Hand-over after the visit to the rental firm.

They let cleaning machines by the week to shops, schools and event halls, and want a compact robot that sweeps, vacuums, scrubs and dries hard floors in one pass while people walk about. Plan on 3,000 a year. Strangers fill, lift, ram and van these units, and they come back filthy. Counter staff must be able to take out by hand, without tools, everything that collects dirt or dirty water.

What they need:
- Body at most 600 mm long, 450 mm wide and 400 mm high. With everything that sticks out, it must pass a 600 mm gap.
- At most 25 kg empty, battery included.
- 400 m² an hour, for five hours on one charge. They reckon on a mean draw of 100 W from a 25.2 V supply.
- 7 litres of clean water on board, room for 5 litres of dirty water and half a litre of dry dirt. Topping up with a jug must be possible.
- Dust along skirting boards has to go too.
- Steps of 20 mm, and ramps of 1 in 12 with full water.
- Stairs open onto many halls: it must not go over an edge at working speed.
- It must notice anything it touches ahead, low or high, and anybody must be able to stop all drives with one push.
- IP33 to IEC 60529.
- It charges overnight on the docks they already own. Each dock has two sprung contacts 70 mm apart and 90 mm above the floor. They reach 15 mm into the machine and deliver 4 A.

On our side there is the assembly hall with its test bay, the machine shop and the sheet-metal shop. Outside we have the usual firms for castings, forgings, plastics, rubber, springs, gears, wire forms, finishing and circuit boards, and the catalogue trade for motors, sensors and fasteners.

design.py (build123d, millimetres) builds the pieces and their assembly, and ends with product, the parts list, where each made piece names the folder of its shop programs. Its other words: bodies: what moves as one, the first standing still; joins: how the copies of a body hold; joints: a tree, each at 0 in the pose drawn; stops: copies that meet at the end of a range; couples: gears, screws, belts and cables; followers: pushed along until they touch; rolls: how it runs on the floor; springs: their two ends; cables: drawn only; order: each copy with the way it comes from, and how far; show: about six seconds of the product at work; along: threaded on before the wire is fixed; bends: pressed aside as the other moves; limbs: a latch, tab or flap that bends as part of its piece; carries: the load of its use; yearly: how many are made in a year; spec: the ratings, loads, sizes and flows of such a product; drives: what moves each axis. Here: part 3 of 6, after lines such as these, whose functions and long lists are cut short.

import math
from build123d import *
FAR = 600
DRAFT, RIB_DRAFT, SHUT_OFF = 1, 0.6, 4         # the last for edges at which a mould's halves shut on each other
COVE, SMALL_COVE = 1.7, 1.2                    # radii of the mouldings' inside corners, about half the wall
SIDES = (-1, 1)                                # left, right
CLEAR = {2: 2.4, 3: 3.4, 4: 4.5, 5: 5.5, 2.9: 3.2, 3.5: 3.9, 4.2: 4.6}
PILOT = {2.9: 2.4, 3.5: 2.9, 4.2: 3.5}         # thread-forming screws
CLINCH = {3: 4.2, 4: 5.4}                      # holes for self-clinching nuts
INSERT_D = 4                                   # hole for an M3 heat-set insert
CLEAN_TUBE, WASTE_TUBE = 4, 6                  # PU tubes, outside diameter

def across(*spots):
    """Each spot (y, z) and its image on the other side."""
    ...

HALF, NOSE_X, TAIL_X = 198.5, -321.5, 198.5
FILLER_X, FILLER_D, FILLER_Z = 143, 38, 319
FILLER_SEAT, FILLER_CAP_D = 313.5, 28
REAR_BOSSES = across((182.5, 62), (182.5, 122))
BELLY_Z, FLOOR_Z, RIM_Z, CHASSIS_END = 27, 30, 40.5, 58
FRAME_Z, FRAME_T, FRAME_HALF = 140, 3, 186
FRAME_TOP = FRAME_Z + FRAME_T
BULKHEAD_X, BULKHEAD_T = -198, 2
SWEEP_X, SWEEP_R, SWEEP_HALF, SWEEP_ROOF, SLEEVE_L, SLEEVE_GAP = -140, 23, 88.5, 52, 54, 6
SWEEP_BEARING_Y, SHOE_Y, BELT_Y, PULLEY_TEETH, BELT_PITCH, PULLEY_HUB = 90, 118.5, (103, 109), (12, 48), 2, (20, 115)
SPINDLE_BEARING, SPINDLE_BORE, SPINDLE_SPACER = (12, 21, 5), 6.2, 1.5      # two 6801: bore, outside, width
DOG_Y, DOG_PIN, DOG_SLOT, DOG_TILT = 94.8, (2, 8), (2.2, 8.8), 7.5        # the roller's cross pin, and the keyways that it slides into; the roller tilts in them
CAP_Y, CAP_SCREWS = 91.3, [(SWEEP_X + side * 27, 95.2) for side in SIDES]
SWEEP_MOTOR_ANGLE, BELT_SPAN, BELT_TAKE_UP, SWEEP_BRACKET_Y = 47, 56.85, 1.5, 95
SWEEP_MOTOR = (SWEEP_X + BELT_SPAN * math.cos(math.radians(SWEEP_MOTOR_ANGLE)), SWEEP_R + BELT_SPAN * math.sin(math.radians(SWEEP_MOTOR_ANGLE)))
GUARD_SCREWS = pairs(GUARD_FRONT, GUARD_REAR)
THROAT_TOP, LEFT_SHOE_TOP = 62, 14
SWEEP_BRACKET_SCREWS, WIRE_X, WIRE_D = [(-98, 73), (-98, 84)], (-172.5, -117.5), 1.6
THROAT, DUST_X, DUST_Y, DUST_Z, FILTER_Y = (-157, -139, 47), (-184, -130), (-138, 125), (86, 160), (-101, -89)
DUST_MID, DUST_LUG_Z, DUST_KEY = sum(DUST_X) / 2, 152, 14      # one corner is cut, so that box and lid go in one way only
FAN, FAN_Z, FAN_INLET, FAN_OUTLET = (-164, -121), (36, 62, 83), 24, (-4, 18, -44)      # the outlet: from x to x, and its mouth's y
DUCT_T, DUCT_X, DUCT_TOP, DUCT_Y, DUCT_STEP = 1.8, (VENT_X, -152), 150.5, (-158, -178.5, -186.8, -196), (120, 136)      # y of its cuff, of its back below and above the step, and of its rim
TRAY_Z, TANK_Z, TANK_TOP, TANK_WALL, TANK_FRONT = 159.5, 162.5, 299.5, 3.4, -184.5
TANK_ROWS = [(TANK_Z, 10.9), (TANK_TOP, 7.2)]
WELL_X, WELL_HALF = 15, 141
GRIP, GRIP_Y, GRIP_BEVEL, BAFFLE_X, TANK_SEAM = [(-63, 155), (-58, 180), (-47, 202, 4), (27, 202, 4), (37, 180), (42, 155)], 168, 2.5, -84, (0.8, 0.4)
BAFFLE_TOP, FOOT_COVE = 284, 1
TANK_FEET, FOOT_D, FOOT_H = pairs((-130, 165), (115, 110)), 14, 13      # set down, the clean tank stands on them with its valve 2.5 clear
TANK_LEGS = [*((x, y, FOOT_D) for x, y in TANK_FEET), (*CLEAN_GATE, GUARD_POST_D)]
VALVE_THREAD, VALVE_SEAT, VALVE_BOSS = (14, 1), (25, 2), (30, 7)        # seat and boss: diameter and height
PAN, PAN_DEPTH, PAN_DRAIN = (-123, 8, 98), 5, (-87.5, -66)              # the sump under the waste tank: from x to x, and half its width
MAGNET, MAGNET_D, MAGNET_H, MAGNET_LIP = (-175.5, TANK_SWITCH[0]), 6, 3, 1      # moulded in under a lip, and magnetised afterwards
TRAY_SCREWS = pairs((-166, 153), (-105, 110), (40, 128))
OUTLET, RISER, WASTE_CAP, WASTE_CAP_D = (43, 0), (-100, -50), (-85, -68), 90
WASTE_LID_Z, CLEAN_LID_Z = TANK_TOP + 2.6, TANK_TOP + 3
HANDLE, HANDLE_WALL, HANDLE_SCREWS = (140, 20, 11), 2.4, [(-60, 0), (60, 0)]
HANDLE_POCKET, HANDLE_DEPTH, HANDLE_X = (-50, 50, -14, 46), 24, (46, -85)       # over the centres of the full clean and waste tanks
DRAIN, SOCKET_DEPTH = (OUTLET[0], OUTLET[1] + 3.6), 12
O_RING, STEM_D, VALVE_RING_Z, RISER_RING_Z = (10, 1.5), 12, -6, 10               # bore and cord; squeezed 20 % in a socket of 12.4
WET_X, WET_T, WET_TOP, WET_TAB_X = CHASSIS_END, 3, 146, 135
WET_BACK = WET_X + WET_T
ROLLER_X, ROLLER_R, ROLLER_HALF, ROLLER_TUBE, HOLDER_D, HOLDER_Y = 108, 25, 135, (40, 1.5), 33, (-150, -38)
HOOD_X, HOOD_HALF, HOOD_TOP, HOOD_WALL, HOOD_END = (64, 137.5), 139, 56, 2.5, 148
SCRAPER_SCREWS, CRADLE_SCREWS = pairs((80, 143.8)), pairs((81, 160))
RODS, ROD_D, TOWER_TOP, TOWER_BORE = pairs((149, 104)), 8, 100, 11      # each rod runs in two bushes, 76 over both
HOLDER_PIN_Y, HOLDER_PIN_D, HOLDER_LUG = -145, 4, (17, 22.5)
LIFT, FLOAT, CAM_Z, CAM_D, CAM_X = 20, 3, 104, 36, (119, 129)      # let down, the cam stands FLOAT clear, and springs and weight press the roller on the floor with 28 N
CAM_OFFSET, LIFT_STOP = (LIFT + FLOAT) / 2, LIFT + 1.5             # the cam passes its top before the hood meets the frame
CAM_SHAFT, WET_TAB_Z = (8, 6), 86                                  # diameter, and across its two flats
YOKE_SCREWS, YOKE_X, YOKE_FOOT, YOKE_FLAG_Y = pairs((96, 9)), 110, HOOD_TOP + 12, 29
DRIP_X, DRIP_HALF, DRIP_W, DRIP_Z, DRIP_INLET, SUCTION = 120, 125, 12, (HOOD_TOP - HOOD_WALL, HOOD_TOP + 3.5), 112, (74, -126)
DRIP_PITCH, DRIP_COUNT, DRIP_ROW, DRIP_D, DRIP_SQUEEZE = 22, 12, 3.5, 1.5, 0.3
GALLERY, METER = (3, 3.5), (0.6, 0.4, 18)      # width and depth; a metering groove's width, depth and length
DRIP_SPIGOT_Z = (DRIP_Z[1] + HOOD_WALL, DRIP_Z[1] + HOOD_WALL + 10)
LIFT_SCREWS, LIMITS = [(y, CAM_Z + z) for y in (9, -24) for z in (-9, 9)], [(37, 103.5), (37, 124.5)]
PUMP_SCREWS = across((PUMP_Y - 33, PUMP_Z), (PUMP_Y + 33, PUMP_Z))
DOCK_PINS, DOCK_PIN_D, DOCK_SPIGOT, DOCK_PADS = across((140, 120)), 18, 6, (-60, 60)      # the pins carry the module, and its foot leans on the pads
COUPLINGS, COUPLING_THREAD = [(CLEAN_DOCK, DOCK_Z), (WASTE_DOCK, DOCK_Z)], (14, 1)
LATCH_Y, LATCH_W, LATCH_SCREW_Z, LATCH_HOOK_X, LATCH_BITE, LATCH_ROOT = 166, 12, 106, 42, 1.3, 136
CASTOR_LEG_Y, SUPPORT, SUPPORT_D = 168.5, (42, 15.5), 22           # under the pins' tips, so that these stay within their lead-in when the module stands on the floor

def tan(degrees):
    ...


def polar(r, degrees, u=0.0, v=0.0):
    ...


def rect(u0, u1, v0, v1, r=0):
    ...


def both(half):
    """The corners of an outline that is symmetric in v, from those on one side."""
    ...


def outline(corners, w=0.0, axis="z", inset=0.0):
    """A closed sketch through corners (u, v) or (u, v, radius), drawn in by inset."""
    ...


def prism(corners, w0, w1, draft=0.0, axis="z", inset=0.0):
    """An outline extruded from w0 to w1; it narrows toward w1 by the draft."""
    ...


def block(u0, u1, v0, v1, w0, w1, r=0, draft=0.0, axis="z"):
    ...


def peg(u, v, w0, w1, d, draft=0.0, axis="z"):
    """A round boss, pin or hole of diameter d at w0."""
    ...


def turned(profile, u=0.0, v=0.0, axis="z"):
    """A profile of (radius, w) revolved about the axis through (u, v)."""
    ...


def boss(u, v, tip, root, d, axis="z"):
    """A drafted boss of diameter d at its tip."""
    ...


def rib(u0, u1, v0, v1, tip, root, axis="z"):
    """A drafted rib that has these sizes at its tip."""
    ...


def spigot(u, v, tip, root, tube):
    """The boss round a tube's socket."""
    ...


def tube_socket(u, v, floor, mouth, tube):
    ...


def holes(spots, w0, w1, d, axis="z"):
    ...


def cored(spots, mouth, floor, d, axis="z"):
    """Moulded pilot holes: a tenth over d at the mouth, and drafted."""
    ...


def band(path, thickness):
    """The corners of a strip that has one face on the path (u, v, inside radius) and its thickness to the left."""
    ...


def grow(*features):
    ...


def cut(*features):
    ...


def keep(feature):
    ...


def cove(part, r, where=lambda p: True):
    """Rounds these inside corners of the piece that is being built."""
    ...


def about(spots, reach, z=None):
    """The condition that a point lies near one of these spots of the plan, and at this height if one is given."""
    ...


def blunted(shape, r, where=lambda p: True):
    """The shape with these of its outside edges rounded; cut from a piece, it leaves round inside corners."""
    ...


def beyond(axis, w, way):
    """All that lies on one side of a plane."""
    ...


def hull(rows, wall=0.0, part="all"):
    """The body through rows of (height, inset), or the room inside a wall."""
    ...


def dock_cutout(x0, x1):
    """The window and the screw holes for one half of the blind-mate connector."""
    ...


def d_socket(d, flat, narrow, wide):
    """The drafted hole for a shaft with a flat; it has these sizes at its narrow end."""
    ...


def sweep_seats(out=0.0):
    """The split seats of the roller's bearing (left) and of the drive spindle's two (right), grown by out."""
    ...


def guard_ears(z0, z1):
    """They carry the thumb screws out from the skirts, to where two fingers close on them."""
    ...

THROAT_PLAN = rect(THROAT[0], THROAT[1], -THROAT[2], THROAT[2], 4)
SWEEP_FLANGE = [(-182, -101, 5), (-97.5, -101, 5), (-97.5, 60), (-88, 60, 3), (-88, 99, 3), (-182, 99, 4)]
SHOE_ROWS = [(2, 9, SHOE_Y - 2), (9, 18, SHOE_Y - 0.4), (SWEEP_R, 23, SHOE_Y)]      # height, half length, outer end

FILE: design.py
def shoes(inset=0.0):
    """The skids at the ends of the head; the right one shields the pulley."""
    rows = [(z + inset * share, half, end) for (z, half, end), share in zip(SHOE_ROWS, (1, 0.4, 0))]
    return [Solid.make_loft([outline(rect(SWEEP_X - half, SWEEP_X + half, side * (SWEEP_BEARING_Y + 7.2 + (SWEEP_R - z) * tan(RIB_DRAFT)), side * end, 3), z, inset=inset) for z, half, end in rows], ruled=True) for side in SIDES]


def over_left_shoe():
    """The left skid is lower, since it rises under the fan."""
    return block(-FAR, FAR, -FAR, -SWEEP_BEARING_Y - 10.7, LEFT_SHOE_TOP, SWEEP_R + 1, draft=-RIB_DRAFT)


def spindle_ways(out=0.0):
    """The guard's right wall passes round the spindle's flange and its first bearing."""
    y = SWEEP_BEARING_Y
    return [peg(SWEEP_X, SWEEP_R, SWEEP_HALF, y, 17 + 2 * out, axis="y"), peg(SWEEP_X, SWEEP_R, y - 0.3 - out, y + 2, SPINDLE_BEARING[1] + 0.6 + 2 * out, axis="y")]


def make_sweep_guard():
    """Lower half of the chamber. Four thumb screws free it; the roller then tilts down and is drawn out of the drive spindle."""
    flange = both([(-182, 85, 4), (-102.5, 85, 4), (-102.5, 56), (-97.5, 52, 3)])
    with BuildPart() as part:
        grow(block(SWEEP_X - 28, SWEEP_X + 28, -SWEEP_HALF - 2.5, SWEEP_HALF + 2.5, SWEEP_R, 9, draft=RIB_DRAFT), prism(flange, SWEEP_R, SWEEP_R - 2.5))
        cove(part, SMALL_COVE, lambda p: abs(p.Y) < 1)
        grow(*guard_ears(SWEEP_R, SWEEP_R - 2.5), shoes()[0], sweep_seats(2.5)[0].intersect(beyond("z", SWEEP_R, -1)).solids()[0])
        cut(block(SWEEP_X - 25.5, SWEEP_X + 25.5, -SWEEP_HALF, SWEEP_HALF, SWEEP_R, 8, draft=-RIB_DRAFT), shoes(2)[0], over_left_shoe())
        cut(prism([(SWEEP_X - 29, 14), (SWEEP_X - 25, 14), (SWEEP_X - 14, 8.5), (SWEEP_X - 29, 8.5)], -SWEEP_HALF - 3, SWEEP_HALF + 3, axis="y"))
        grow(*(rib(SWEEP_X + 20.2, SWEEP_X + 26.5, y - 2.2, y + 2.2, 14, SWEEP_R) for y in WIRE_Y), *(boss(WIRE_X[0], y, SWEEP_R - 7, SWEEP_R - 1, 4.6) for y in WIRE_Y))
        cut(sweep_seats()[0], peg(SWEEP_X, SWEEP_R, -SWEEP_BEARING_Y - 10, 0, 17, axis="y"), *spindle_ways())
        cut(*holes(GUARD_SCREWS, SWEEP_R, SWEEP_R - 3, CLEAR[3]), *holes([(x, y) for x in WIRE_X for y in WIRE_Y], 10, SWEEP_R, WIRE_D + 0.1))
    return part.part


def make_drive_cap():
    """Clamps the spindle's bearings in the housing, and is the right skid"""
    with BuildPart() as part:
        seat = sweep_seats(2.5)[1].intersect(block(-FAR, FAR, CAP_Y, SWEEP_FLANGE[-1][1], SWEEP_R, 0, draft=RIB_DRAFT)).solids()[0]
        grow(shoes()[1], seat)
        cove(part, SMALL_COVE)
        grow(block(CAP_SCREWS[0][0] - 4.5, CAP_SCREWS[1][0] + 4.5, CAP_Y, SWEEP_FLANGE[-1][1], SWEEP_R, SWEEP_R - 2.5, 2))
        cut(shoes(2)[1])
        grow(seat)
        cut(sweep_seats()[1], *holes(CAP_SCREWS, SWEEP_R, SWEEP_R - 3, CLEAR[2.9]))
    return part.part


WIRE_Y, WIRE_Z, WIRE_BEND, WIRE_RAMP = [side * (SLEEVE_L + SLEEVE_GAP) / 2 for side in SIDES], 5, 4, (20, 18)      # the ramp's length and angle
WIRE_PATH = [(WIRE_X[0], SWEEP_R - 0.5), (WIRE_X[0], WIRE_Z + WIRE_RAMP[0] * tan(WIRE_RAMP[1])), (WIRE_X[0] + WIRE_RAMP[0], WIRE_Z), (WIRE_X[1], WIRE_Z), (WIRE_X[1], SWEEP_R - 0.5)]


def make_guard_wire():
    """Keeps cords and mats out of the roller."""
    with BuildPart() as part:
        with BuildLine(Plane.XZ) as path:
            FilletPolyline(*WIRE_PATH, radius=WIRE_BEND)
        with BuildSketch(Plane(path.line @ 0, z_dir=path.line % 0)):
            Circle(WIRE_D / 2)
        sweep(path=path.line)
    return part.part


SKIRT_T, SKIRT_HALF, SKIRT_TOP = 1.5, 87, 19


def make_front_skirt():
    with BuildPart() as part:
        with BuildSketch():
            Polygon((-SKIRT_HALF, 6.5), (0, 15), (SKIRT_HALF, 6.5), (SKIRT_HALF, SKIRT_TOP), (-SKIRT_HALF, SKIRT_TOP), align=None)
        extrude(amount=SKIRT_T)
    return part.part


def make_rear_skirt():
    with BuildPart() as part:
        with BuildSketch():
            with Locations((0, SKIRT_TOP / 2)):
                RectangleRounded(2 * SKIRT_HALF, SKIRT_TOP, 1)
        extrude(amount=SKIRT_T)
    return part.part


def make_sweep_sleeve():
    """Three of them, the outer two turned by half a pitch, make the paddle roller. The head's weight bends the paddles on the floor, by 2 at most, when the skids bear"""
    with BuildPart() as part:
        with BuildSketch():
            Circle(8.5)
            with PolarLocations(0, 6):
                Polygon((7, -1.6), (SWEEP_R, -0.8), (SWEEP_R, 0.8), (7, 1.6), align=None)
            Circle(5.02, mode=Mode.SUBTRACT)
        extrude(amount=SLEEVE_L / 2, both=True)
    return part.part


SWEEP_SHAFT_PROFILE = [(3.5, -SWEEP_BEARING_Y - 7), (4, -SWEEP_BEARING_Y - 6.5), (4, -SWEEP_BEARING_Y), (5, -SWEEP_BEARING_Y),
                       (5, DOG_Y - 6.6), (2.2, DOG_Y - 6.6), (2.2, DOG_Y - 2.3), (3, DOG_Y - 0.6), (3, DOG_Y + 0.6), (2, DOG_Y + 3.5)]


def make_sweep_shaft():
    """Its right end is a short land on a neck, with a cross pin: a dog that can tilt in the spindle."""
    with BuildPart() as part:
        with BuildSketch():
            Polygon((0, SWEEP_SHAFT_PROFILE[0][1]), *SWEEP_SHAFT_PROFILE, (0, SWEEP_SHAFT_PROFILE[-1][1]), align=None)
        revolve(axis=Axis.Y)
        cut(peg(0, DOG_Y, -5, 5, DOG_PIN[0] - 0.02))
    return part.part


SPINDLE_Y = (SWEEP_BEARING_Y - 1, PULLEY_HUB[1])
SPINDLE_PROFILE = [(7.25, SPINDLE_Y[0]), (7.25, SWEEP_BEARING_Y), (SPINDLE_BEARING[0] / 2, SWEEP_BEARING_Y), (SPINDLE_BEARING[0] / 2, SPINDLE_Y[1] - 0.5), (SPINDLE_BEARING[0] / 2 - 0.5, SPINDLE_Y[1])]

SPINDLE_MOUTH = 9.2


def make_drive_spindle():
    """It stays in the head with the pulley"""
    bore, (wide, across_) = SPINDLE_BORE / 2, DOG_SLOT
    with BuildPart() as part:
        with BuildSketch():
            Polygon((bore, SPINDLE_Y[0] + SPINDLE_MOUTH / 2 - bore), (SPINDLE_MOUTH / 2, SPINDLE_Y[0]), *SPINDLE_PROFILE, (bore, SPINDLE_Y[1]), align=None)
        revolve(axis=Axis.Y)
        cut(block(-wide / 2, wide / 2, -across_ / 2, across_ / 2, *SPINDLE_Y, axis="y"))
    return part.part


SWEEP_MOTOR_SCREWS = [polar(12.5, SWEEP_MOTOR_ANGLE + angle, *SWEEP_MOTOR) for angle in (-90, 90)]


def make_sweep_bracket():
    """The motor slides in its slots to tension the belt."""
    face, (x, z) = SWEEP_BRACKET_Y, SWEEP_MOTOR
    with BuildPart() as part:
        grow(prism(band([(66, BELLY_Z), (face + 2, BELLY_Z, 2), (face + 2, z + 18)], 2), x - 18, x + 18, axis="x"))
        keep(prism([(-108, 0), (-88, 0), (-88, 42, 3), (x + 17.5, 52, 6), (x + 17.5, z + 17.5, 16), (x - 17.5, z + 17.5, 16), (x - 17.5, 52, 6), (-108, 42, 3)], 0, FAR, axis="y"))
        cut(*holes(SWEEP_BRACKET_SCREWS, BELLY_Z, BELLY_Z + 2, CLINCH[4]))
        with BuildSketch(Plane.XZ.offset(-face)):
            for spots, wide in (([SWEEP_MOTOR], 13.4), (SWEEP_MOTOR_SCREWS, CLEAR[3])):
                with Locations(*spots):
                    SlotCenterToCenter(2 * BELT_TAKE_UP, wide, rotation=SWEEP_MOTOR_ANGLE)
        extrude(amount=-2, mode=Mode.SUBTRACT)
    return part.part


DUST_PLAN = [(DUST_X[0], DUST_Y[0], 6), (DUST_X[1], DUST_Y[0], 6), (DUST_X[1], DUST_Y[1] - DUST_KEY, 5), (DUST_X[1] - DUST_KEY, DUST_Y[1], 5), (DUST_X[0], DUST_Y[1], 6)]


def dust_body(inset=0.0):
    return blunted(prism(DUST_PLAN, DUST_Z[1], DUST_Z[0] + inset, RIB_DRAFT, inset=inset), SMALL_COVE, lambda p: p.Z < DUST_Z[1] - 1)


def dust_chimney(inset=0.0):
    return prism(THROAT_PLAN, DUST_Z[0], DUST_Z[0] + 61, RIB_DRAFT, inset=inset)


def dust_ends(profile, half, tip, root, draft=RIB_DRAFT):
    """A feature at each end of the box: its profile is (outward from the end, z), and it is drafted to this half width at its tip."""
    width = block(DUST_MID - half, DUST_MID + half, -FAR, FAR, tip, root, draft=-draft)
    return [prism([(end + side * out, z) for out, z in profile], *DUST_X, axis="x").intersect(width).solids()[0] for side, end in zip(SIDES, DUST_Y)]


def make_dust_box():
    """the lid's hooks catch under a lug at each end"""
    with BuildPart() as part:
        grow(dust_body(), *dust_ends([(-1, DUST_LUG_Z), (0.6, DUST_LUG_Z), (0.7, DUST_Z[1]), (-1, DUST_Z[1])], 5, DUST_LUG_Z, DUST_Z[1]))
        with BuildPart(mode=Mode.SUBTRACT):
            grow(dust_body(2))
            cut(dust_chimney(-0.3), *(rib(x - 4, x + 4, y - 0.6, y + 0.6, DUST_Z[1] - 4, DUST_Z[0]) for x in (DUST_X[0] + 2, DUST_X[1] - 2) for y in (FILTER_Y[0] - 1.5, FILTER_Y[1] + 1.5)))
        cove(part, SMALL_COVE, lambda p: abs(p.Y) < THROAT[2] + 1)
        cut(dust_chimney(1.7), peg(*FAN, DUST_Z[0], DUST_Z[0] + 2, FAN_INLET))
    return part.part


DUST_HOOK = (5.4, DUST_LUG_Z - 3.5)            # half width and height of the tip; it widens toward its root


def hook_windows():
    """They let the mould form the barbs, outside the lid's lip."""
    catch, top = DUST_LUG_Z - 0.15, DUST_Z[1] + 3
    return dust_ends([(-0.6, catch), (0.75, catch), (0.87, top), (-0.6 - (top - catch) * tan(SHUT_OFF), top)], *DUST_HOOK, top, SHUT_OFF)


def make_dust_lid():
    """Its rib closes the way over the filter."""
    corners, rim, top, x, y = DUST_PLAN, DUST_Z[1], TANK_Z - 0.1, DUST_MID, 80      # the finger holds stand clear of the box's inlet
    tip, middle = DUST_HOOK[1], sum(FILTER_Y) / 2
    with BuildPart() as part:
        grow(prism(corners, rim, top), prism(corners, rim, rim - 3, inset=2.05))
        cut(blunted(prism(corners, rim, rim - 3, inset=3.6), SMALL_COVE, lambda p: p.Z > rim - 1))
        grow(*(blunted(block(x - side, x + side * 17, y - 30, y + 30, rim, rim - 14, 8, 2), SMALL_COVE + 2, lambda p: p.Z < rim - 13) for side in SIDES))
        cove(part, SMALL_COVE, lambda p: p.Z > rim - 1 and abs(p.X - x) < 18 and abs(p.Y - y) < 31)
        grow(block(DUST_X[0] + 3, DUST_X[1] - 3, middle - 0.8, middle + 0.8, rim, rim - 3))
        grow(*dust_ends([(-1, rim), (2.3, rim), (2.3, top), (-1, top)], 9, rim, top), *dust_ends([(0.05, DUST_LUG_Z - 1), (1.1, tip), (2.17, tip), (2.3, rim), (0.15, rim)], *DUST_HOOK, rim, SHUT_OFF))
        cut(*(blunted(block(x + side * 1, x + side * 15, y - 28, y + 28, top, rim - 12, 6, 2), SMALL_COVE, lambda p: p.Z < rim) for side in SIDES), *hook_windows())
    return part.part


def make_throat_gasket():
    with BuildPart() as part:
        with BuildSketch():
            RectangleRounded(THROAT[1] - THROAT[0] + 6, 2 * THROAT[2] + 6, 6)
            RectangleRounded(THROAT[1] - THROAT[0] - 4, 2 * THROAT[2] - 4, 2, mode=Mode.SUBTRACT)
        extrude(amount=4)
    return part.part


def make_fan_gasket():
    with BuildPart() as part:
        with BuildSketch():
            Circle(FAN_INLET / 2 + 5)
            Circle(FAN_INLET / 2, mode=Mode.SUBTRACT)
        extrude(amount=4)
    return part.part


def make_fan_mount():
    """Rubber cradle round the blower's motor"""
    with BuildPart() as part:
        with BuildSketch(Plane.XZ):
            Polygon((2.25, FLOOR_Z), (16.6, FLOOR_Z), (17, FAN_Z[0] + 14), (13.6, FAN_Z[0] + 14), (13.6, FAN_Z[0]), (2.25, FAN_Z[0]), align=None)
        revolve(axis=Axis.Z)
    return part.part


DUCT_MOUTH = rect(FAN[0] + FAN_OUTLET[0], FAN[0] + FAN_OUTLET[1], *FAN_Z[1:], 0.3)
DUCT_RIM = [(DUCT_X[0], FAN_Z[1] - DUCT_T, 4), (DUCT_MOUTH[1][0] + DUCT_T, FAN_Z[1] - DUCT_T, 2.1), (DUCT_MOUTH[1][0] + DUCT_T, FAN_Z[2] + DUCT_T + 1, 2.1), (DUCT_X[1], FAN_Z[2] + 11, 3), (DUCT_X[1], DUCT_TOP, 4), (DUCT_X[0], DUCT_TOP, 4)]


def duct_body(wall=0.0):
    """The duct's outside, or the room in it. Its back steps out round the frame plate."""
    low, high, rim = DUCT_Y[1] - wall, DUCT_Y[2] - wall, DUCT_Y[3]
    side = prism([(rim, 0), (low, 0), (low, DUCT_STEP[0] - wall / 4), (high, DUCT_STEP[1] - wall / 4), (high, FAR), (rim, FAR)], -FAR, FAR, axis="x")
    return prism(DUCT_RIM, rim, DUCT_Y[1], RIB_DRAFT, "y", wall).intersect(side).solids()[0]


def duct_bore():
    return prism(DUCT_MOUTH, FAN[1] + FAN_OUTLET[2], DUCT_Y[1] - DUCT_T, -RIB_DRAFT, "y", 0.9)


def make_exhaust_duct():
    """Its cuff is stretched over the blower's outlet, and the left shell presses on its rim, round the vent"""
    with BuildPart() as part:
        grow(duct_body(), prism(DUCT_MOUTH, DUCT_Y[0], DUCT_Y[1], -RIB_DRAFT, "y", 0.6 - DUCT_T))
        cut(duct_body(DUCT_T), duct_bore(), prism(DUCT_MOUTH, DUCT_Y[0], FAN[1] + FAN_OUTLET[2], axis="y", inset=0.55))
    return part.part


# ---------------------------------------------------------------- tanks
def tank_body(wall=0.0):
    """The clean tank's outside, or the room in it: a U round the waste tank, with a grip in each side."""
    (low, a), (high, b) = TANK_ROWS
    rows = [(low + wall, a + (b - a) * wall / (high - low)), (high, b)]
    body = hull(rows, wall, "tail").intersect(block(TANK_FRONT + wall, FAR, -FAR, FAR, high, low - 1, draft=RIB_DRAFT)).solids()[0]
    grips = [prism(GRIP, side * (HALF + 5), side * (GRIP_Y - wall - 2), axis="y", inset=-wall).intersect(block(-FAR, FAR, side * (GRIP_Y - wall), side * FAR, 150, 210, draft=2)).solids()[0] for side in SIDES]
    return body.cut(block(-FAR, WELL_X + wall, -WELL_HALF - wall, WELL_HALF + wall, high + 1, low - 1, 20 + wall, -RIB_DRAFT), *grips)


def tank_marks():
    """The bevel round each grip, and the fine seam over each baffle."""
    (low, a), (high, b), (wide, deep) = *TANK_ROWS, TANK_SEAM
    edge = HALF - a - GRIP_BEVEL + 0.5
    return [mark for side in SIDES for mark in (Solid.make_loft([outline(GRIP, side * (edge + out), "y", -out) for out in (-0.5, 2 * GRIP_BEVEL)], ruled=True),
                                                prism([(side * (HALF - a - deep), low), (side * HALF, low), (side * HALF, high), (side * (HALF - b - deep), high)], BAFFLE_X - wide / 2, BAFFLE_X + wide / 2, axis="x"))]


def make_clean_tank():
    """Its valve is screwed in from below, against a seat that takes any knock."""
    with BuildPart() as part:
        grow(tank_body())
        cove(part, COVE, lambda p: abs(p.Y) > GRIP_Y - 1)
        grow(*(peg(x, y, TANK_Z, TANK_Z - FOOT_H, d, DRAFT) for x, y, d in TANK_LEGS))
        with BuildPart(mode=Mode.SUBTRACT):
            grow(blunted(tank_body(TANK_WALL), COVE, lambda p: p.Z < TANK_TOP - 1))
            cut(*(rib(BAFFLE_X - 0.5, BAFFLE_X + 0.5, side * 172, side * HALF, BAFFLE_TOP, TANK_Z) for side in SIDES), boss(*OUTLET, TANK_Z + VALVE_BOSS[1], TANK_Z, VALVE_BOSS[0]))
        cove(part, COVE, lambda p: TANK_Z < p.Z < BAFFLE_TOP - 1 and (abs(p.X - BAFFLE_X) < TANK_WALL or math.dist((p.X, p.Y), OUTLET) < VALVE_BOSS[0]))
        cut(*tank_marks(), *(peg(x, y, TANK_Z - FOOT_H, TANK_Z, FOOT_D - 4, DRAFT) for x, y in TANK_FEET))
        cove(part, FOOT_COVE, about(TANK_LEGS, FOOT_D, TANK_Z))
        cut(peg(*OUTLET, TANK_Z, TANK_Z + VALVE_SEAT[1], VALVE_SEAT[0], DRAFT), peg(*OUTLET, TANK_Z, TANK_Z + VALVE_BOSS[1], VALVE_THREAD[0]))
    return part.part


HANDLE_PLACES = [Pos(HANDLE_X[0], 0, CLEAN_LID_Z) * Rot(0, 0, -90), Pos(HANDLE_X[1], 0, WASTE_LID_Z)]


def handle_seat(part, place, wall):
    """The finger pocket under a tank's handle, and the blind bosses for its screws"""
    pocket = lambda out: place * blunted(prism(rect(*HANDLE_POCKET, 8), 0, -HANDLE_DEPTH - out, 2, inset=-out), COVE + out, lambda p: p.Z < -HANDLE_DEPTH + 1)
    grow(pocket(wall))
    cove(part, SMALL_COVE, lambda p: abs(p.Z - TANK_TOP) < 0.1 and pocket(wall + 1).is_inside(p))
    grow(*(place * boss(x, y, -12 - wall, -1, 8.8) for x, y in HANDLE_SCREWS))
    cut(pocket(0), *(place * hole for hole in cored(HANDLE_SCREWS, 0, -12, PILOT[4.2])))


def make_tank_handle():
    """A channel, smooth side down, that bridges the pocket"""
    (length, width, high), wall = HANDLE, HANDLE_WALL
    corners = rect(-length / 2, length / 2, -width / 2, width / 2, 8)
    with BuildPart() as part:
        grow(Solid.make_loft([outline(corners, z, inset=inset) for z, inset in ((0, 2), (2, 0.2), (high, 0))], ruled=True))
        cut(Solid.make_loft([outline(corners, z, inset=inset + wall) for z, inset in ((wall, 1.2), (wall + 1, 0.2), (high, 0))], ruled=True), *holes(HANDLE_SCREWS, 0, wall, CLEAR[4.2]))
    return part.part


def make_clean_tank_top():
    inset, rim = TANK_ROWS[1][1], FILLER_SEAT - 2.5
    with BuildPart() as part:
        grow(hull([(TANK_TOP, inset), (CLEAN_LID_Z, inset + 0.06)], part="tail"))
        cut(beyond("x", TANK_FRONT, -1), block(-FAR, WELL_X, -WELL_HALF, WELL_HALF, TANK_TOP, CLEAN_LID_Z, 20))
        grow(peg(FILLER_X, 0, CLEAN_LID_Z, FILLER_Z, FILLER_D + 5.6, DRAFT), *(block(-170, 0, y - 0.8, y + 0.8, TANK_TOP, TANK_TOP - 3) for y in (-WELL_HALF - TANK_WALL - 1.1, WELL_HALF + TANK_WALL + 1.1)),
             block(WELL_X + TANK_WALL + 0.3, WELL_X + TANK_WALL + 1.9, -110, 110, TANK_TOP, TANK_TOP - 3))
        cove(part, SMALL_COVE, lambda p: p.Z > TANK_TOP + 1)
        cut(peg(FILLER_X, 0, TANK_TOP, rim, FILLER_D + 0.6, DRAFT), peg(FILLER_X, 0, FILLER_SEAT, rim, FILLER_CAP_D, DRAFT), peg(FILLER_X, 0, FILLER_SEAT, FILLER_Z, FILLER_D, -DRAFT))
        handle_seat(part, HANDLE_PLACES[0], 2.8)
    return part.part


WASTE_PLAN = rect(TANK_FRONT + 1, WELL_X - 1.5, 1.5 - WELL_HALF, WELL_HALF - 1.5, 19)
STANDPIPE_TOP = 276


def waste_body(wall=0.0):
    return prism(WASTE_PLAN, TANK_TOP, TANK_Z + wall, DRAFT, inset=wall)


def standpipe(wall=0.0):
    return peg(*RISER, TANK_Z, STANDPIPE_TOP, STEM_D + 0.6 + 2 * wall, RIB_DRAFT)


def make_waste_tank():
    """Dirty water rises through the standpipe and falls in. The duckbill in its foot holds what stands in it when the tank is lifted, and the one on its top what slops"""
    with BuildPart() as part:
        grow(waste_body())
        cut(waste_body(2.6))
        grow(standpipe(2.2))
        cut(standpipe(), peg(*RISER, TANK_Z, TANK_Z + 2, STEM_D + 2.4, 30))
    return part.part


MAGNET_PLACE = Pos(*MAGNET, WASTE_LID_Z - MAGNET_LIP - MAGNET_H)


def make_tank_magnet():
    return peg(0, 0, 0, MAGNET_H, MAGNET_D)


def make_waste_tank_top():
    with BuildPart() as part:
        grow(prism(WASTE_PLAN, TANK_TOP, WASTE_LID_Z), prism(WASTE_PLAN, TANK_TOP, TANK_TOP - 3, inset=2.8))
        cut(prism(WASTE_PLAN, TANK_TOP, TANK_TOP - 3, inset=4.6))
        grow(peg(*WASTE_CAP, TANK_TOP, TANK_TOP - 6, WASTE_CAP_D + 4.6, DRAFT), boss(*MAGNET, WASTE_LID_Z - MAGNET_LIP - MAGNET_H - 1.6, TANK_TOP, MAGNET_D + 3.6))
        cut(peg(*WASTE_CAP, WASTE_LID_Z, TANK_TOP - 6, WASTE_CAP_D, DRAFT), peg(*MAGNET, WASTE_LID_Z, WASTE_LID_Z - MAGNET_LIP, MAGNET_D - 2 * MAGNET_LIP), MAGNET_PLACE * make_tank_magnet())
        handle_seat(part, HANDLE_PLACES[1], 2.4)
    return part.part


def tank_plug(d, pull, vent):
    """A rubber plug with a pull rib of this height, and a vent."""
    r = d / 2
    with BuildSketch(Plane.XZ) as section:
        Polygon((0, -8), (r - 0.6, -8), (r + 0.4, -6), (r + 0.5, 0), (r + 4, 0), (r + 4, 2), (r - 2.4, 2), (r - 2.7, -5.5), (0, -5.5), align=None)
    revolve(section.sketch, axis=Axis.Z)
    grow(rib(-0.55 * r, 0.55 * r, -1, 1, pull, -6))
    cut(peg(0, r / 2, -8, 0, vent))


def make_waste_cap():
    with BuildPart() as part:
        tank_plug(WASTE_CAP_D, 2, 3)
    return part.part


def make_filler_cap():
    """It comes out through the fill flap"""
    with BuildPart() as part:
        tank_plug(FILLER_CAP_D, 8, 1.5)
    return part.part


def tray_wells(wall=0.0):
    """For the screws, the valve, the clean tank's feet, and the sump."""
    top = TANK_Z - 0.2 * wall
    dished = lambda well: blunted(well, SMALL_COVE + wall / 2, lambda p: p.Z < top - 1)
    return [*(peg(x, y, FRAME_TOP + 2.5 - wall, top, 10 + 1.8 * wall, -DRAFT) for x, y in TRAY_SCREWS), peg(*OUTLET, TANK_Z - SOCKET_DEPTH - wall, top, STEM_D + 0.28 + 1.8 * wall, -RIB_DRAFT),
            *(dished(peg(x, y, TANK_Z - FOOT_H - 0.5 - 0.88 * wall, top, d + 1.4 + 1.8 * wall, -DRAFT)) for x, y, d in TANK_LEGS),
            dished(prism(rect(*PAN[:2], -PAN[2], PAN[2], 8), TANK_Z - PAN_DEPTH - wall, top, -DRAFT, inset=-wall))]


def tray_sump_bosses():
    """The riser's boss, and two ribs under the waste tank."""
    low = TANK_Z - PAN_DEPTH - 1
    return [boss(*RISER, TANK_Z, low, 14.4), *(rib(PAN[0] + 10, PAN[1] - 10, y - 0.8, y + 0.8, TANK_Z, low) for y in (-20, 20))]


def make_tray():
    """Floor of the tank bay. The pin in its socket opens the clean tank's valve; its long ribs are the rails that hold the wet module down.
    What the riser spills stays in the sump, 5 below the dust box's opening, and drains through the belly; kerbs keep the clean tank's spills from that opening"""
    floor, sump = TANK_Z - SOCKET_DEPTH, TANK_Z - PAN_DEPTH
    with BuildPart() as part:
        grow(hull([(TRAY_Z - 6, 12.9), (TANK_Z, 13.1)], part="tail"))
        keep(block(BULKHEAD_X + BULKHEAD_T + 3.5, FAR, -FAR, FAR, TRAY_Z - 6, TANK_Z, draft=DRAFT))
        with BuildPart(mode=Mode.SUBTRACT):
            grow(blunted(hull([(TRAY_Z - 6, 15.2), (TRAY_Z, 15.4)], part="tail"), SMALL_COVE, lambda p: p.Z > TRAY_Z - 1 and p.X > BULKHEAD_X))
        grow(*tray_wells(2.5))
        cove(part, SMALL_COVE, about([*TRAY_SCREWS, *TANK_LEGS, OUTLET], FOOT_D, TRAY_Z))
        grow(*(rib(-120, 150, y - 0.8, y + 0.8, WET_TOP + 0.5, TRAY_Z + 1) for y in (-75, -20, 20, 75)), *(rib(x - 0.8, x + 0.8, -140, 140, 148.5, TRAY_Z + 1) for x in (-60, 0, 80)),
             *(rib(-150, 20, y - 0.8, y + 0.8, 149, TRAY_Z + 1) for y in (-146, 146)))
        cut(prism([(134, WET_TOP), (151, WET_TOP), (151, WET_TOP + 7)], -80, 80, axis="y"))
        grow(*(block(-144, -10, y - 1.2, y + 1.2, TANK_Z, TANK_Z + 8, draft=DRAFT) for y in (0.6 - WELL_HALF, WELL_HALF - 0.6)), block(WELL_X - 1.8, WELL_X + 0.6, -115, 115, TANK_Z, TANK_Z + 8, draft=DRAFT),
             block(TANK_FRONT - 3.5, TANK_FRONT - 1, -178, 178, TANK_Z, TANK_Z + 8, draft=DRAFT),
             *(block(TANK_FRONT - 2.5, -143, side * (WELL_HALF - 1.6), side * (WELL_HALF + 0.9), TANK_Z, TANK_Z + 4, draft=DRAFT) for side in SIDES))
        grow(peg(*RISER, TRAY_Z, TRAY_Z - 9, 14.4, RIB_DRAFT), peg(*DRAIN, floor - 2, FRAME_Z - 2, CLEAN_TUBE + 3.8, RIB_DRAFT), spigot(*PAN_DRAIN, FRAME_Z - 2, sump - 1, WASTE_TUBE))
        cut(*tray_wells(), peg(*OUTLET, TANK_Z, TANK_Z - 1.6, STEM_D + 2.2, 30), prism(DUST_PLAN, TRAY_Z, TANK_Z, inset=-0.5), block(DUST_MID - 10, DUST_MID + 10, DUST_Y[0] - 2.6, DUST_Y[1] + 2.6, TRAY_Z, TANK_Z + 4, 1, -DRAFT))
        grow(peg(*OUTLET, floor, floor + 6, 2.2, DRAFT), *tray_sump_bosses())
        cut(peg(*RISER, TANK_Z, TRAY_Z - 9, 10.25, RIB_DRAFT), boss(*DRAIN, floor, FRAME_Z - 2, CLEAN_TUBE + 0.05), tube_socket(*PAN_DRAIN, sump, FRAME_Z - 2, WASTE_TUBE),
            *holes(TRAY_SCREWS, FRAME_TOP, TRAY_Z, 5))
    return part.part


# ---------------------------------------------------------------- wet module
def make_wet_frame():
    """A straight driver reaches the screws in its rear tab through the holes in its front wall."""
    legs, (x, z), (rod_x, rod_y) = CASTOR_LEG_Y, SUPPORT, RODS[1]
    with BuildPart() as part:
        grow(prism(band([(WET_TAB_X, WET_TAB_Z), (WET_TAB_X, WET_TOP, WET_T), (WET_X, WET_TOP, WET_T), (WET_X, 33)], WET_T), -187.5, 187.5, axis="y"))
        for side in SIDES:
            cut(prism([(side * 112, 160), (side * 112, 134, 1), (side * 116, 134, 1), (side * 116, 138), (side * 200, 138), (side * 200, 160)], 0, FAR, axis="x"),
                block(side * 48, side * 200, 0, 200, WET_TAB_X - 8, FAR, axis="x"), block(side * 112, side * 200, 0, 200, WET_BACK, FAR, axis="x"),
                block(side * (legs - 8), side * 200, 0, 50, 0, FAR, axis="x"))
            grow(prism([(WET_TAB_X - 8, side * 66), (rod_x + 8, side * (rod_y - 10), 6), (rod_x + 8, side * 112, 6), (WET_TAB_X - 8, side * 112)], WET_TOP - WET_T, WET_TOP))
            leg = prism(band([(WET_BACK, side * (legs - 22)), (WET_BACK, side * legs, WET_T), (x - 9, side * legs)][::side], WET_T), z - 8, z + 8)
            grow(leg.intersect(block(x - 8, FAR, z - 8, z + 8, -FAR, FAR, 6, axis="y")).solids()[0], block(side * (legs - 22), side * (legs - 8), z, 40, WET_X, WET_BACK, axis="x"))
        cut(*holes(REAR_BOSSES, WET_X, WET_BACK, 4.8, "x"), *holes(DOCK_PINS, WET_X, WET_BACK, DOCK_SPIGOT, "x"), *holes(PUMP_SCREWS, WET_X, WET_BACK, 3, "x"), *holes(across((LATCH_Y, LATCH_SCREW_Z)), WET_X, WET_BACK, CLINCH[4], "x"),
            *holes(COUPLINGS, WET_X, WET_BACK, COUPLING_THREAD[0], "x"), *dock_cutout(WET_X, WET_BACK), *holes(LIFT_SCREWS + LIMITS, WET_X, WET_BACK, 8, "x"))
        cut(*holes(RODS, WET_TOP - WET_T, WET_TOP, CLEAR[4]), *holes(YOKE_SCREWS, WET_TOP - WET_T, WET_TOP, 10), *holes(LIFT_SCREWS, WET_TAB_X - WET_T, WET_TAB_X, CLEAR[3], "x"), *holes(LIMITS, WET_TAB_X - WET_T, WET_TAB_X, 3, "x"),
            peg(0, CAM_Z, WET_TAB_X - WET_T, WET_TAB_X, CAM_SHAFT[0] + 2, axis="x"), *(peg(*SUPPORT, side * (legs - 4), side * legs, 5, axis="y") for side in SIDES))
    return part.part


HOLDER_WAY, SPIGOT_WAY = HOLDER_D + 0.6, 13      # the openings in the end walls


def wet_seats(out=0.0):
    """The split collar round the motor holder (left) and the split seat of the idler bearing (right), grown by out."""
    return [peg(ROLLER_X, ROLLER_R, 3 - HOOD_HALF - out * 0.4, -HOOD_HALF - 0.5 if out else HOLDER_Y[0] - 1, HOLDER_WAY + 2 * out, axis="y"),
            peg(ROLLER_X, ROLLER_R, HOOD_HALF - 0.1 - out * 0.6, HOOD_HALF + 7.1 + out * 0.7, 22 + 2 * out, axis="y")]


def hood_body(inset=0.0):
    return block(HOOD_X[0] + inset, HOOD_X[1] - inset, inset - HOOD_HALF, HOOD_HALF - inset, ROLLER_R, HOOD_TOP - inset, 4 - inset, DRAFT)


def hood_ears(z0, z1):
    """Where hood and cradle meet on the scraper's screws and on the two thumb screws, which stand free for two fingers."""
    x, y = CRADLE_SCREWS[1]
    left = [(x - 11, 1.5 - HOOD_HALF), (x - 6, -y - 6, 5), (x + 6, -y - 6, 5), (x + 6, 3 - y, 1), (84.5, -HOOD_END - 4, 1), (84.5, 1.5 - HOOD_HALF)]
    right = [(x - 11, HOOD_HALF - 1.5), (x - 6, y + 6, 5), (x + 6, y + 6, 5), (ROLLER_X - 8, HOOD_END + 3, 4), (ROLLER_X + 17, HOOD_END + 3, 4), (ROLLER_X + 17, HOOD_HALF - 1.5)]
    return [prism(corners, z0, z1) for corners in (left, right)]


def hood_towers():
    """Each stands behind the hood on a web."""
    web = prism([(HOOD_X[1] - 2, ROLLER_R), (RODS[0][0], ROLLER_R), (RODS[0][0], TOWER_TOP - 12), (HOOD_X[1] - 7.5, HOOD_TOP - 1), (HOOD_X[1] - 2, HOOD_TOP - 1)], -FAR, FAR, axis="y")
    return [feature for x, y in RODS for feature in (boss(x, y, TOWER_TOP - BUSH_FLANGE[1], ROLLER_R, TOWER_BORE + 4.4), web.intersect(rib(0, FAR, y - 1.1, y + 1.1, TOWER_TOP, ROLLER_R)).solids()[0])]


def holder_lugs():
    """The motor holder swings on a pin through them, so that the roller can be drawn off it."""
    spans = [(ROLLER_X + side * HOLDER_LUG[0], ROLLER_X + side * HOLDER_LUG[1]) for side in SIDES]
    return [lug for x0, x1 in spans for lug in (block(x0, x1, HOLDER_Y[0], 1.5 - HOOD_HALF, ROLLER_R, ROLLER_R + 7, draft=RIB_DRAFT), block(x0, x1, HOLDER_Y[0], -HOOD_HALF - 0.9, ROLLER_R, ROLLER_R - 5, draft=RIB_DRAFT))]


def holder_pin_hole():
    """It ends in the drill's point."""
    r, end, mouth = (HOLDER_PIN_D - 0.05) / 2, ROLLER_X - HOLDER_LUG[1] - 2.5, ROLLER_X + HOLDER_LUG[1]
    return turned([(0, end - 1), (0.25, end - 1), (r, end), (r, mouth), (0, mouth)], HOLDER_PIN_Y, ROLLER_R, "x")


def guide_bores():
    return holes(RODS, TOWER_TOP - BUSH_FLANGE[1], ROLLER_R, TOWER_BORE)


BUSH_FLANGE, BUSH_LENGTH, BUSH_BORES = (14, 1), 10, (ROD_D + 0.2, ROD_D + 0.8)      # the left tower guides; the right one has room for the rods' spacing
DRIP_HOLES = [(DRIP_X + DRIP_ROW * (-1) ** k, (k - (DRIP_COUNT - 1) / 2) * DRIP_PITCH) for k in range(DRIP_COUNT)]


def drip_channel(out=0.0):
    """It is open toward the roller."""
    return prism(rect(DRIP_X - DRIP_W / 2, DRIP_X + DRIP_W / 2, -DRIP_HALF, DRIP_HALF, 2), DRIP_Z[0], DRIP_Z[1] + out, RIB_DRAFT, inset=-0.9 * out)


def make_wet_hood():
    """Covers the roller; on it are the guide towers, the lift's stops and the drip channel, and in it the ribs that back the scraper."""
    with BuildPart() as part:
        grow(hood_body(), *hood_ears(ROLLER_R, ROLLER_R + 3), *(seat.intersect(beyond("z", ROLLER_R, 1)).solids()[0] for seat in wet_seats(2.5)), *hood_towers(), *holder_lugs())
        grow(drip_channel(HOOD_WALL), spigot(DRIP_X, DRIP_INLET, *DRIP_SPIGOT_Z[::-1], CLEAN_TUBE))
        grow(*(boss(x, y, ROLLER_R + 11, ROLLER_R + 1, 6) for x, y in SCRAPER_SCREWS), *(boss(x, y, YOKE_FOOT, HOOD_TOP - 1, 7.4) for x, y in YOKE_SCREWS))
        grow(*(boss(x, y, ROLLER_R + 7, ROLLER_R + 1, 2 * INSERT_D) for x, y in CRADLE_SCREWS), *(rib(WET_TAB_X - 4, WET_TAB_X + 1, y - 1.2, y + 1.2, WET_TAB_Z - LIFT_STOP, HOOD_TOP - 1) for y in (-40, 40)))
        cut(blunted(hood_body(HOOD_WALL), SMALL_COVE, lambda p: p.Z > HOOD_TOP - HOOD_WALL - 1), *wet_seats(), peg(ROLLER_X, ROLLER_R, 0, HOOD_HALF + 1, SPIGOT_WAY, axis="y"), drip_channel())
        cut(tube_socket(DRIP_X, DRIP_INLET, *DRIP_SPIGOT_Z, CLEAN_TUBE), peg(DRIP_X, DRIP_INLET, DRIP_Z[1], DRIP_SPIGOT_Z[0], 2.5))
        grow(peg(*SUCTION, HOOD_TOP - 1, 12, 9.8, RIB_DRAFT), peg(*SUCTION, HOOD_TOP, HOOD_TOP + 14, 10.4, RIB_DRAFT),
             *(rib(HOOD_X[0] + 1.5, SCRAPER_X[1] - 4, y - 0.6, y + 0.6, ROLLER_R, HOOD_TOP - 1) for y in range(-92, 93, 46)))
        cut(*guide_bores(), peg(*SUCTION, HOOD_TOP + 14, 12, WASTE_TUBE + 0.3, RIB_DRAFT), *holes(SCRAPER_SCREWS, ROLLER_R, ROLLER_R + 11, PILOT[2.9]),
            *holes(CRADLE_SCREWS, ROLLER_R, ROLLER_R + 7, INSERT_D), *cored(YOKE_SCREWS, YOKE_FOOT, HOOD_TOP - 3, PILOT[3.5]), holder_pin_hole())
    return part.part


def tower_bush_profile(bore):
    r, (flange, thick) = TOWER_BORE / 2 + 0.04, BUSH_FLANGE
    return [(bore / 2, thick - BUSH_LENGTH), (r - 0.4, thick - BUSH_LENGTH), (r, thick - BUSH_LENGTH + 0.8), (r, 0), (flange / 2, 0), (flange / 2, thick), (bore / 2, thick)]


def make_tower_bush():
    with BuildPart() as part:
        grow(turned(tower_bush_profile(BUSH_BORES[0])))
    return part.part


def make_float_bush():
    with BuildPart() as part:
        grow(turned(tower_bush_profile(BUSH_BORES[1])))
    return part.part


TROUGH, WEIR_Z = (HOOD_X[0], 84.5, 8), 20.5


def trough(inset=0.0):
    return block(TROUGH[0] + inset, TROUGH[1] - inset, inset - HOOD_HALF, HOOD_HALF - inset, ROLLER_R, TROUGH[2] + inset, 4 - inset, DRAFT)


def weir_gap():
    return block(TROUGH[1] - 8, TROUGH[1] + 0.3, 2.2 - HOOD_HALF, HOOD_HALF - 2.2, ROLLER_R, WEIR_Z, draft=DRAFT)

def make_wet_cradle():
    """Lower frame of the roller. The trough's rear wall touches the pile, and what the scraper strips off runs over it into the trough.
    The heads of the scraper's screws locate it, and two thumb screws free it for rinsing."""
    with BuildPart() as part:
        grow(block(*HOOD_X, -HOOD_HALF, HOOD_HALF, ROLLER_R, 10, 4, RIB_DRAFT), trough(), *(seat.intersect(beyond("z", ROLLER_R, -1)).solids()[0] for seat in wet_seats(2.5)))
        keep(block(-FAR, FAR, -HOOD_HALF - 0.5, HOOD_END - 0.25, ROLLER_R, 0, draft=DRAFT))
        grow(*hood_ears(ROLLER_R, ROLLER_R - 3))
        cut(block(TROUGH[1], HOOD_X[1] - HOOD_WALL, HOOD_WALL - HOOD_HALF, HOOD_HALF - HOOD_WALL, ROLLER_R, 0, 1.5, -RIB_DRAFT), blunted(trough(2), SMALL_COVE, lambda p: p.Z < TROUGH[2] + 3), *wet_seats(), peg(ROLLER_X, ROLLER_R, 0, HOOD_HALF + 1, SPIGOT_WAY, axis="y"))
        cut(weir_gap(), scraper_bed(), *holes(SCRAPER_SCREWS, ROLLER_R - 3, ROLLER_R, 5.9), *holes(CRADLE_SCREWS, ROLLER_R - 3, ROLLER_R, CLEAR[3]))
    return part.part


def scraper_bed():
    return block(SCRAPER_X[0] - 0.3, SCRAPER_X[1] + 0.3, -FAR, FAR, ROLLER_R - 1, ROLLER_R)


SCRAPER_X = (75, ROLLER_X - ROLLER_R + 2)


def make_scraper():
    """Presses 2 into the rising side of the pile, and strips the water off on its underside."""
    x0, x1 = SCRAPER_X
    with BuildPart() as part:
        with BuildSketch(Plane.XY.offset(ROLLER_R - 1)):
            with Locations(((x0 + x1) / 2, 0)):
                RectangleRounded(x1 - x0, 2 * HOOD_END - 1, 1)
            with Locations(*SCRAPER_SCREWS):
                Circle(1.7, mode=Mode.SUBTRACT)
            with Locations(SUCTION):
                Circle(6, mode=Mode.SUBTRACT)
        extrude(amount=1)
    return part.part


def drip_ways():
    """A gallery, and from it a metering groove to each hole. A twelfth of 23 ml/min drops 340 Pa in a groove, against 190 Pa that start a drop and 20 Pa of a cross fall of half a degree.
    The controller gives the dose in pulses of 100 ml/min, at which a groove drops 1500 Pa."""
    top, (wide, deep, long), reach = DRIP_Z[1], METER, DRIP_HOLES[-1][1] - METER[2] + 2
    ways = [block(DRIP_X - GALLERY[0] / 2, DRIP_X + GALLERY[0] / 2, -reach, DRIP_INLET + 2, top, top - GALLERY[1], 1, 2)]
    for x, y in DRIP_HOLES:
        start = y - math.copysign(long, y)
        ways += [block(DRIP_X, x, start - wide / 2, start + wide / 2, top, top - deep), block(x - wide / 2, x + wide / 2, start - math.copysign(wide / 2, y), y, top, top - deep)]
    return ways


def make_drip_cover():
    """A rubber strip that is pressed into the drip channel from below. With the roller off, it peels out by its tab and its grooves lie open to be wiped."""
    low, top = DRIP_Z
    with BuildPart() as part:
        grow(prism(rect(DRIP_X - DRIP_W / 2, DRIP_X + DRIP_W / 2, -DRIP_HALF, DRIP_HALF, 2), low, top, RIB_DRAFT, inset=-DRIP_SQUEEZE))
        grow(block(DRIP_X + 3, DRIP_X + 5, DRIP_HALF - 20, DRIP_HALF - 6, low, low - 5, 0.8, DRAFT))
        cut(*drip_ways(), *cored(DRIP_HOLES, low, top, DRIP_D))
    return part.part


def make_wiper():
    with BuildPart() as part:
        with BuildSketch():
            with Locations((0, 11)):
                RectangleRounded(256, 21.4, 1)
        extrude(amount=SKIRT_T)
    return part.part


def make_roller_tube():
    d, wall = ROLLER_TUBE
    with BuildPart() as part:
        with BuildSketch():
            Circle(d / 2)
            Circle(d / 2 - wall, mode=Mode.SUBTRACT)
        extrude(amount=ROLLER_HALF, both=True)
    return part.part


HUB_L, HUB_BORE, HUB_PLAY = 14, 8.05, 0.08


def roller_hub():
    r = ROLLER_TUBE[0] / 2 - ROLLER_TUBE[1] - HUB_PLAY
    grow(turned([(0, 0), (r, 0), (r - 0.17, HUB_L), (r - 2.3, HUB_L), (r - 2.5, 2.5), (6.8, 2.5), (6.5, HUB_L), (0, HUB_L)]))
    grow(*(rib(6, r - 1.5, -0.7, 0.7, HUB_L - 1, 2).rotate(Axis.Z, angle) for angle in range(0, 360, 90)))


def make_drive_hub():
    with BuildPart() as part:
        roller_hub()
        cove(part, SMALL_COVE, lambda p: p.Z < HUB_L - 2)
        cut(d_socket(8.02, 7.02, HUB_L, 0))
    return part.part


def make_idler_hub():
    with BuildPart() as part:
        roller_hub()
        grow(peg(0, 0, 0, ROLLER_HALF - HOOD_HALF + 0.1, 12, DRAFT))
        cove(part, SMALL_COVE, lambda p: p.Z < HUB_L - 2)
        cut(peg(0, 0, -5, HUB_L, HUB_BORE))
    return part.part


def make_lip_seal():
    """Turns with the tube; its lip is stretched over the motor holder."""
    r, lip = ROLLER_TUBE[0] / 2 - ROLLER_TUBE[1] - 0.02, HOLDER_D / 2 - 0.2
    with BuildPart() as part:
        with BuildSketch(Plane.XZ):
            Polygon((lip, 0), (r, 0), (r, 4), (r - 1.1, 4), (r - 1.2, 1.4), (lip, 0.8), align=None)
        revolve(axis=Axis.Z)
    return part.part


def make_roller_bush():
    """Behind the seal, it carries the roller's left end on the motor holder."""
    r, bore = ROLLER_TUBE[0] / 2 - ROLLER_TUBE[1] - HUB_PLAY, HOLDER_D / 2 + 0.15
    with BuildPart() as part:
        with BuildSketch(Plane.XZ):
            Polygon((bore + 0.07, 0), (r, 0), (r - 0.07, 6), (bore, 6), align=None)
        revolve(axis=Axis.Z)
    return part.part


HOLDER_BORE, HOLDER_WALL, HOLDER_SCREWS = 28.5, 3, [(-10, 0), (10, 0)]


def make_motor_holder():
    """Holds the gearmotor inside the roller. With the cradle off it swings down on its pin, and the roller pulls off it by hand."""
    y0, y1 = HOLDER_Y
    with BuildPart() as part:
        with BuildSketch():
            Polygon((HOLDER_BORE / 2, y0), (HOLDER_D / 2, y0), (HOLDER_D / 2, y1 - 0.5), (HOLDER_D / 2 - 0.5, y1), (7, y1), (7, y1 - HOLDER_WALL), (HOLDER_BORE / 2, y1 - HOLDER_WALL), align=None)
        revolve(axis=Axis.Y)
        cut(*holes(HOLDER_SCREWS, y1 - HOLDER_WALL, y1, CLEAR[3], "y"), peg(HOLDER_PIN_Y, 0, -HOLDER_D, HOLDER_D, HOLDER_PIN_D + 0.1, axis="x"))
    return part.part


ROD_L = WET_TOP - WET_T - ROLLER_R
ROD_PROFILE = [(3.2, -ROD_L), (ROD_D / 2, 0.8 - ROD_L), (ROD_D / 2, -0.3), (ROD_D / 2 - 0.3, 0)]
PIN_THREAD = (4, 9, 3.3, 11.5)                 # thread and its depth, drill and its depth
# The cone lifts the module by up to 7; the shank is loose until the couplings have met, and the last 4 seat it. The tip leaves the tyre room to rise on its buffer.
DOCK_PIN_PROFILE = [(1.5, -24), (DOCK_PIN_D / 2 - 0.4, -14), (DOCK_PIN_D / 2 - 0.4, -7), (DOCK_PIN_D / 2 - 0.1, -4), (DOCK_PIN_D / 2 - 0.1, 0),
                    (DOCK_SPIGOT / 2 - 0.02, 0), (DOCK_SPIGOT / 2 - 0.02, WET_T - 0.6), (DOCK_SPIGOT / 2 - 0.3, WET_T - 0.3)]


def pin_with_thread(profile):
    foot = profile[-1][1]
    with BuildSketch(Plane.XZ) as section:
        Polygon((0, profile[0][1]), *profile, (0, foot), align=None)
    revolve(section.sketch, axis=Axis.Z)
    cut(peg(0, 0, foot, foot - PIN_THREAD[1], PIN_THREAD[0]), peg(0, 0, foot, foot - PIN_THREAD[3], PIN_THREAD[2]))


def make_guide_rod():
    with BuildPart() as part:
        pin_with_thread(ROD_PROFILE)
    return part.part


def make_dock_pin():
    with BuildPart() as part:
        pin_with_thread(DOCK_PIN_PROFILE)
    return part.part


YOKE_Z = CAM_Z - CAM_OFFSET + CAM_D / 2 + FLOAT


def make_lift_yoke():
    """Its top rides on the cam, and reaches out to the two limit switches."""
    with BuildPart() as part:
        grow(prism(band([(88, YOKE_FOOT), (YOKE_X + 2, YOKE_FOOT, 2), (YOKE_X + 2, YOKE_Z, 2), (CAM_X[1] - 0.5, YOKE_Z)], 2), -16, YOKE_FLAG_Y, axis="y"))
        cut(prism([(16, 0), (16, YOKE_Z - 26, 4), (YOKE_FLAG_Y, YOKE_Z - 13), (FAR, YOKE_Z - 13), (FAR, 0)], 0, FAR, axis="x"), *holes(YOKE_SCREWS, YOKE_FOOT, YOKE_FOOT + 2, CLEAR[3.5]))
    return part.part


def double_d(z0, z1, play=0.0, draft=0.0):
    """The lift motor's shaft, with its two flats."""
    d, flats = (size + play for size in CAM_SHAFT)
    return peg(0, 0, z0, z1, d, draft).intersect(block(-d, d, -flats / 2, flats / 2, z0, z1, draft=draft)).solids()[0]


def make_lift_cam():
    """An eccentric: half a turn lifts the roller."""
    wide = CAM_X[1] - CAM_X[0]
    with BuildPart() as part:
        grow(peg(0, -CAM_OFFSET, 0, wide, CAM_D, DRAFT))
        with BuildPart(mode=Mode.SUBTRACT):
            grow(peg(0, -CAM_OFFSET, 0, wide - 2.5, CAM_D - 4.6, DRAFT))
            cut(boss(0, 0, 0, wide, 12), rib(-6, 6, 0, 6, 0.5, wide), rib(-0.9, 0.9, -CAM_D, 0, 0.5, wide))
        cove(part, SMALL_COVE, lambda p: p.Z > 1)
        cut(double_d(wide, 0, 0.04, -RIB_DRAFT))
    return part.part


SUPPORT_W = 11.6
SUPPORT_PROFILE = [(3.1, 0), (SUPPORT_D / 2 - 1, 0), (SUPPORT_D / 2, 1), (SUPPORT_D / 2, SUPPORT_W - 1), (SUPPORT_D / 2 - 1, SUPPORT_W), (3.1, SUPPORT_W)]


def make_support_roller():
    with BuildPart() as part:
        with BuildSketch(Plane.XZ):
            Polygon(*SUPPORT_PROFILE, align=None)
        revolve(axis=Axis.Z)
    return part.part
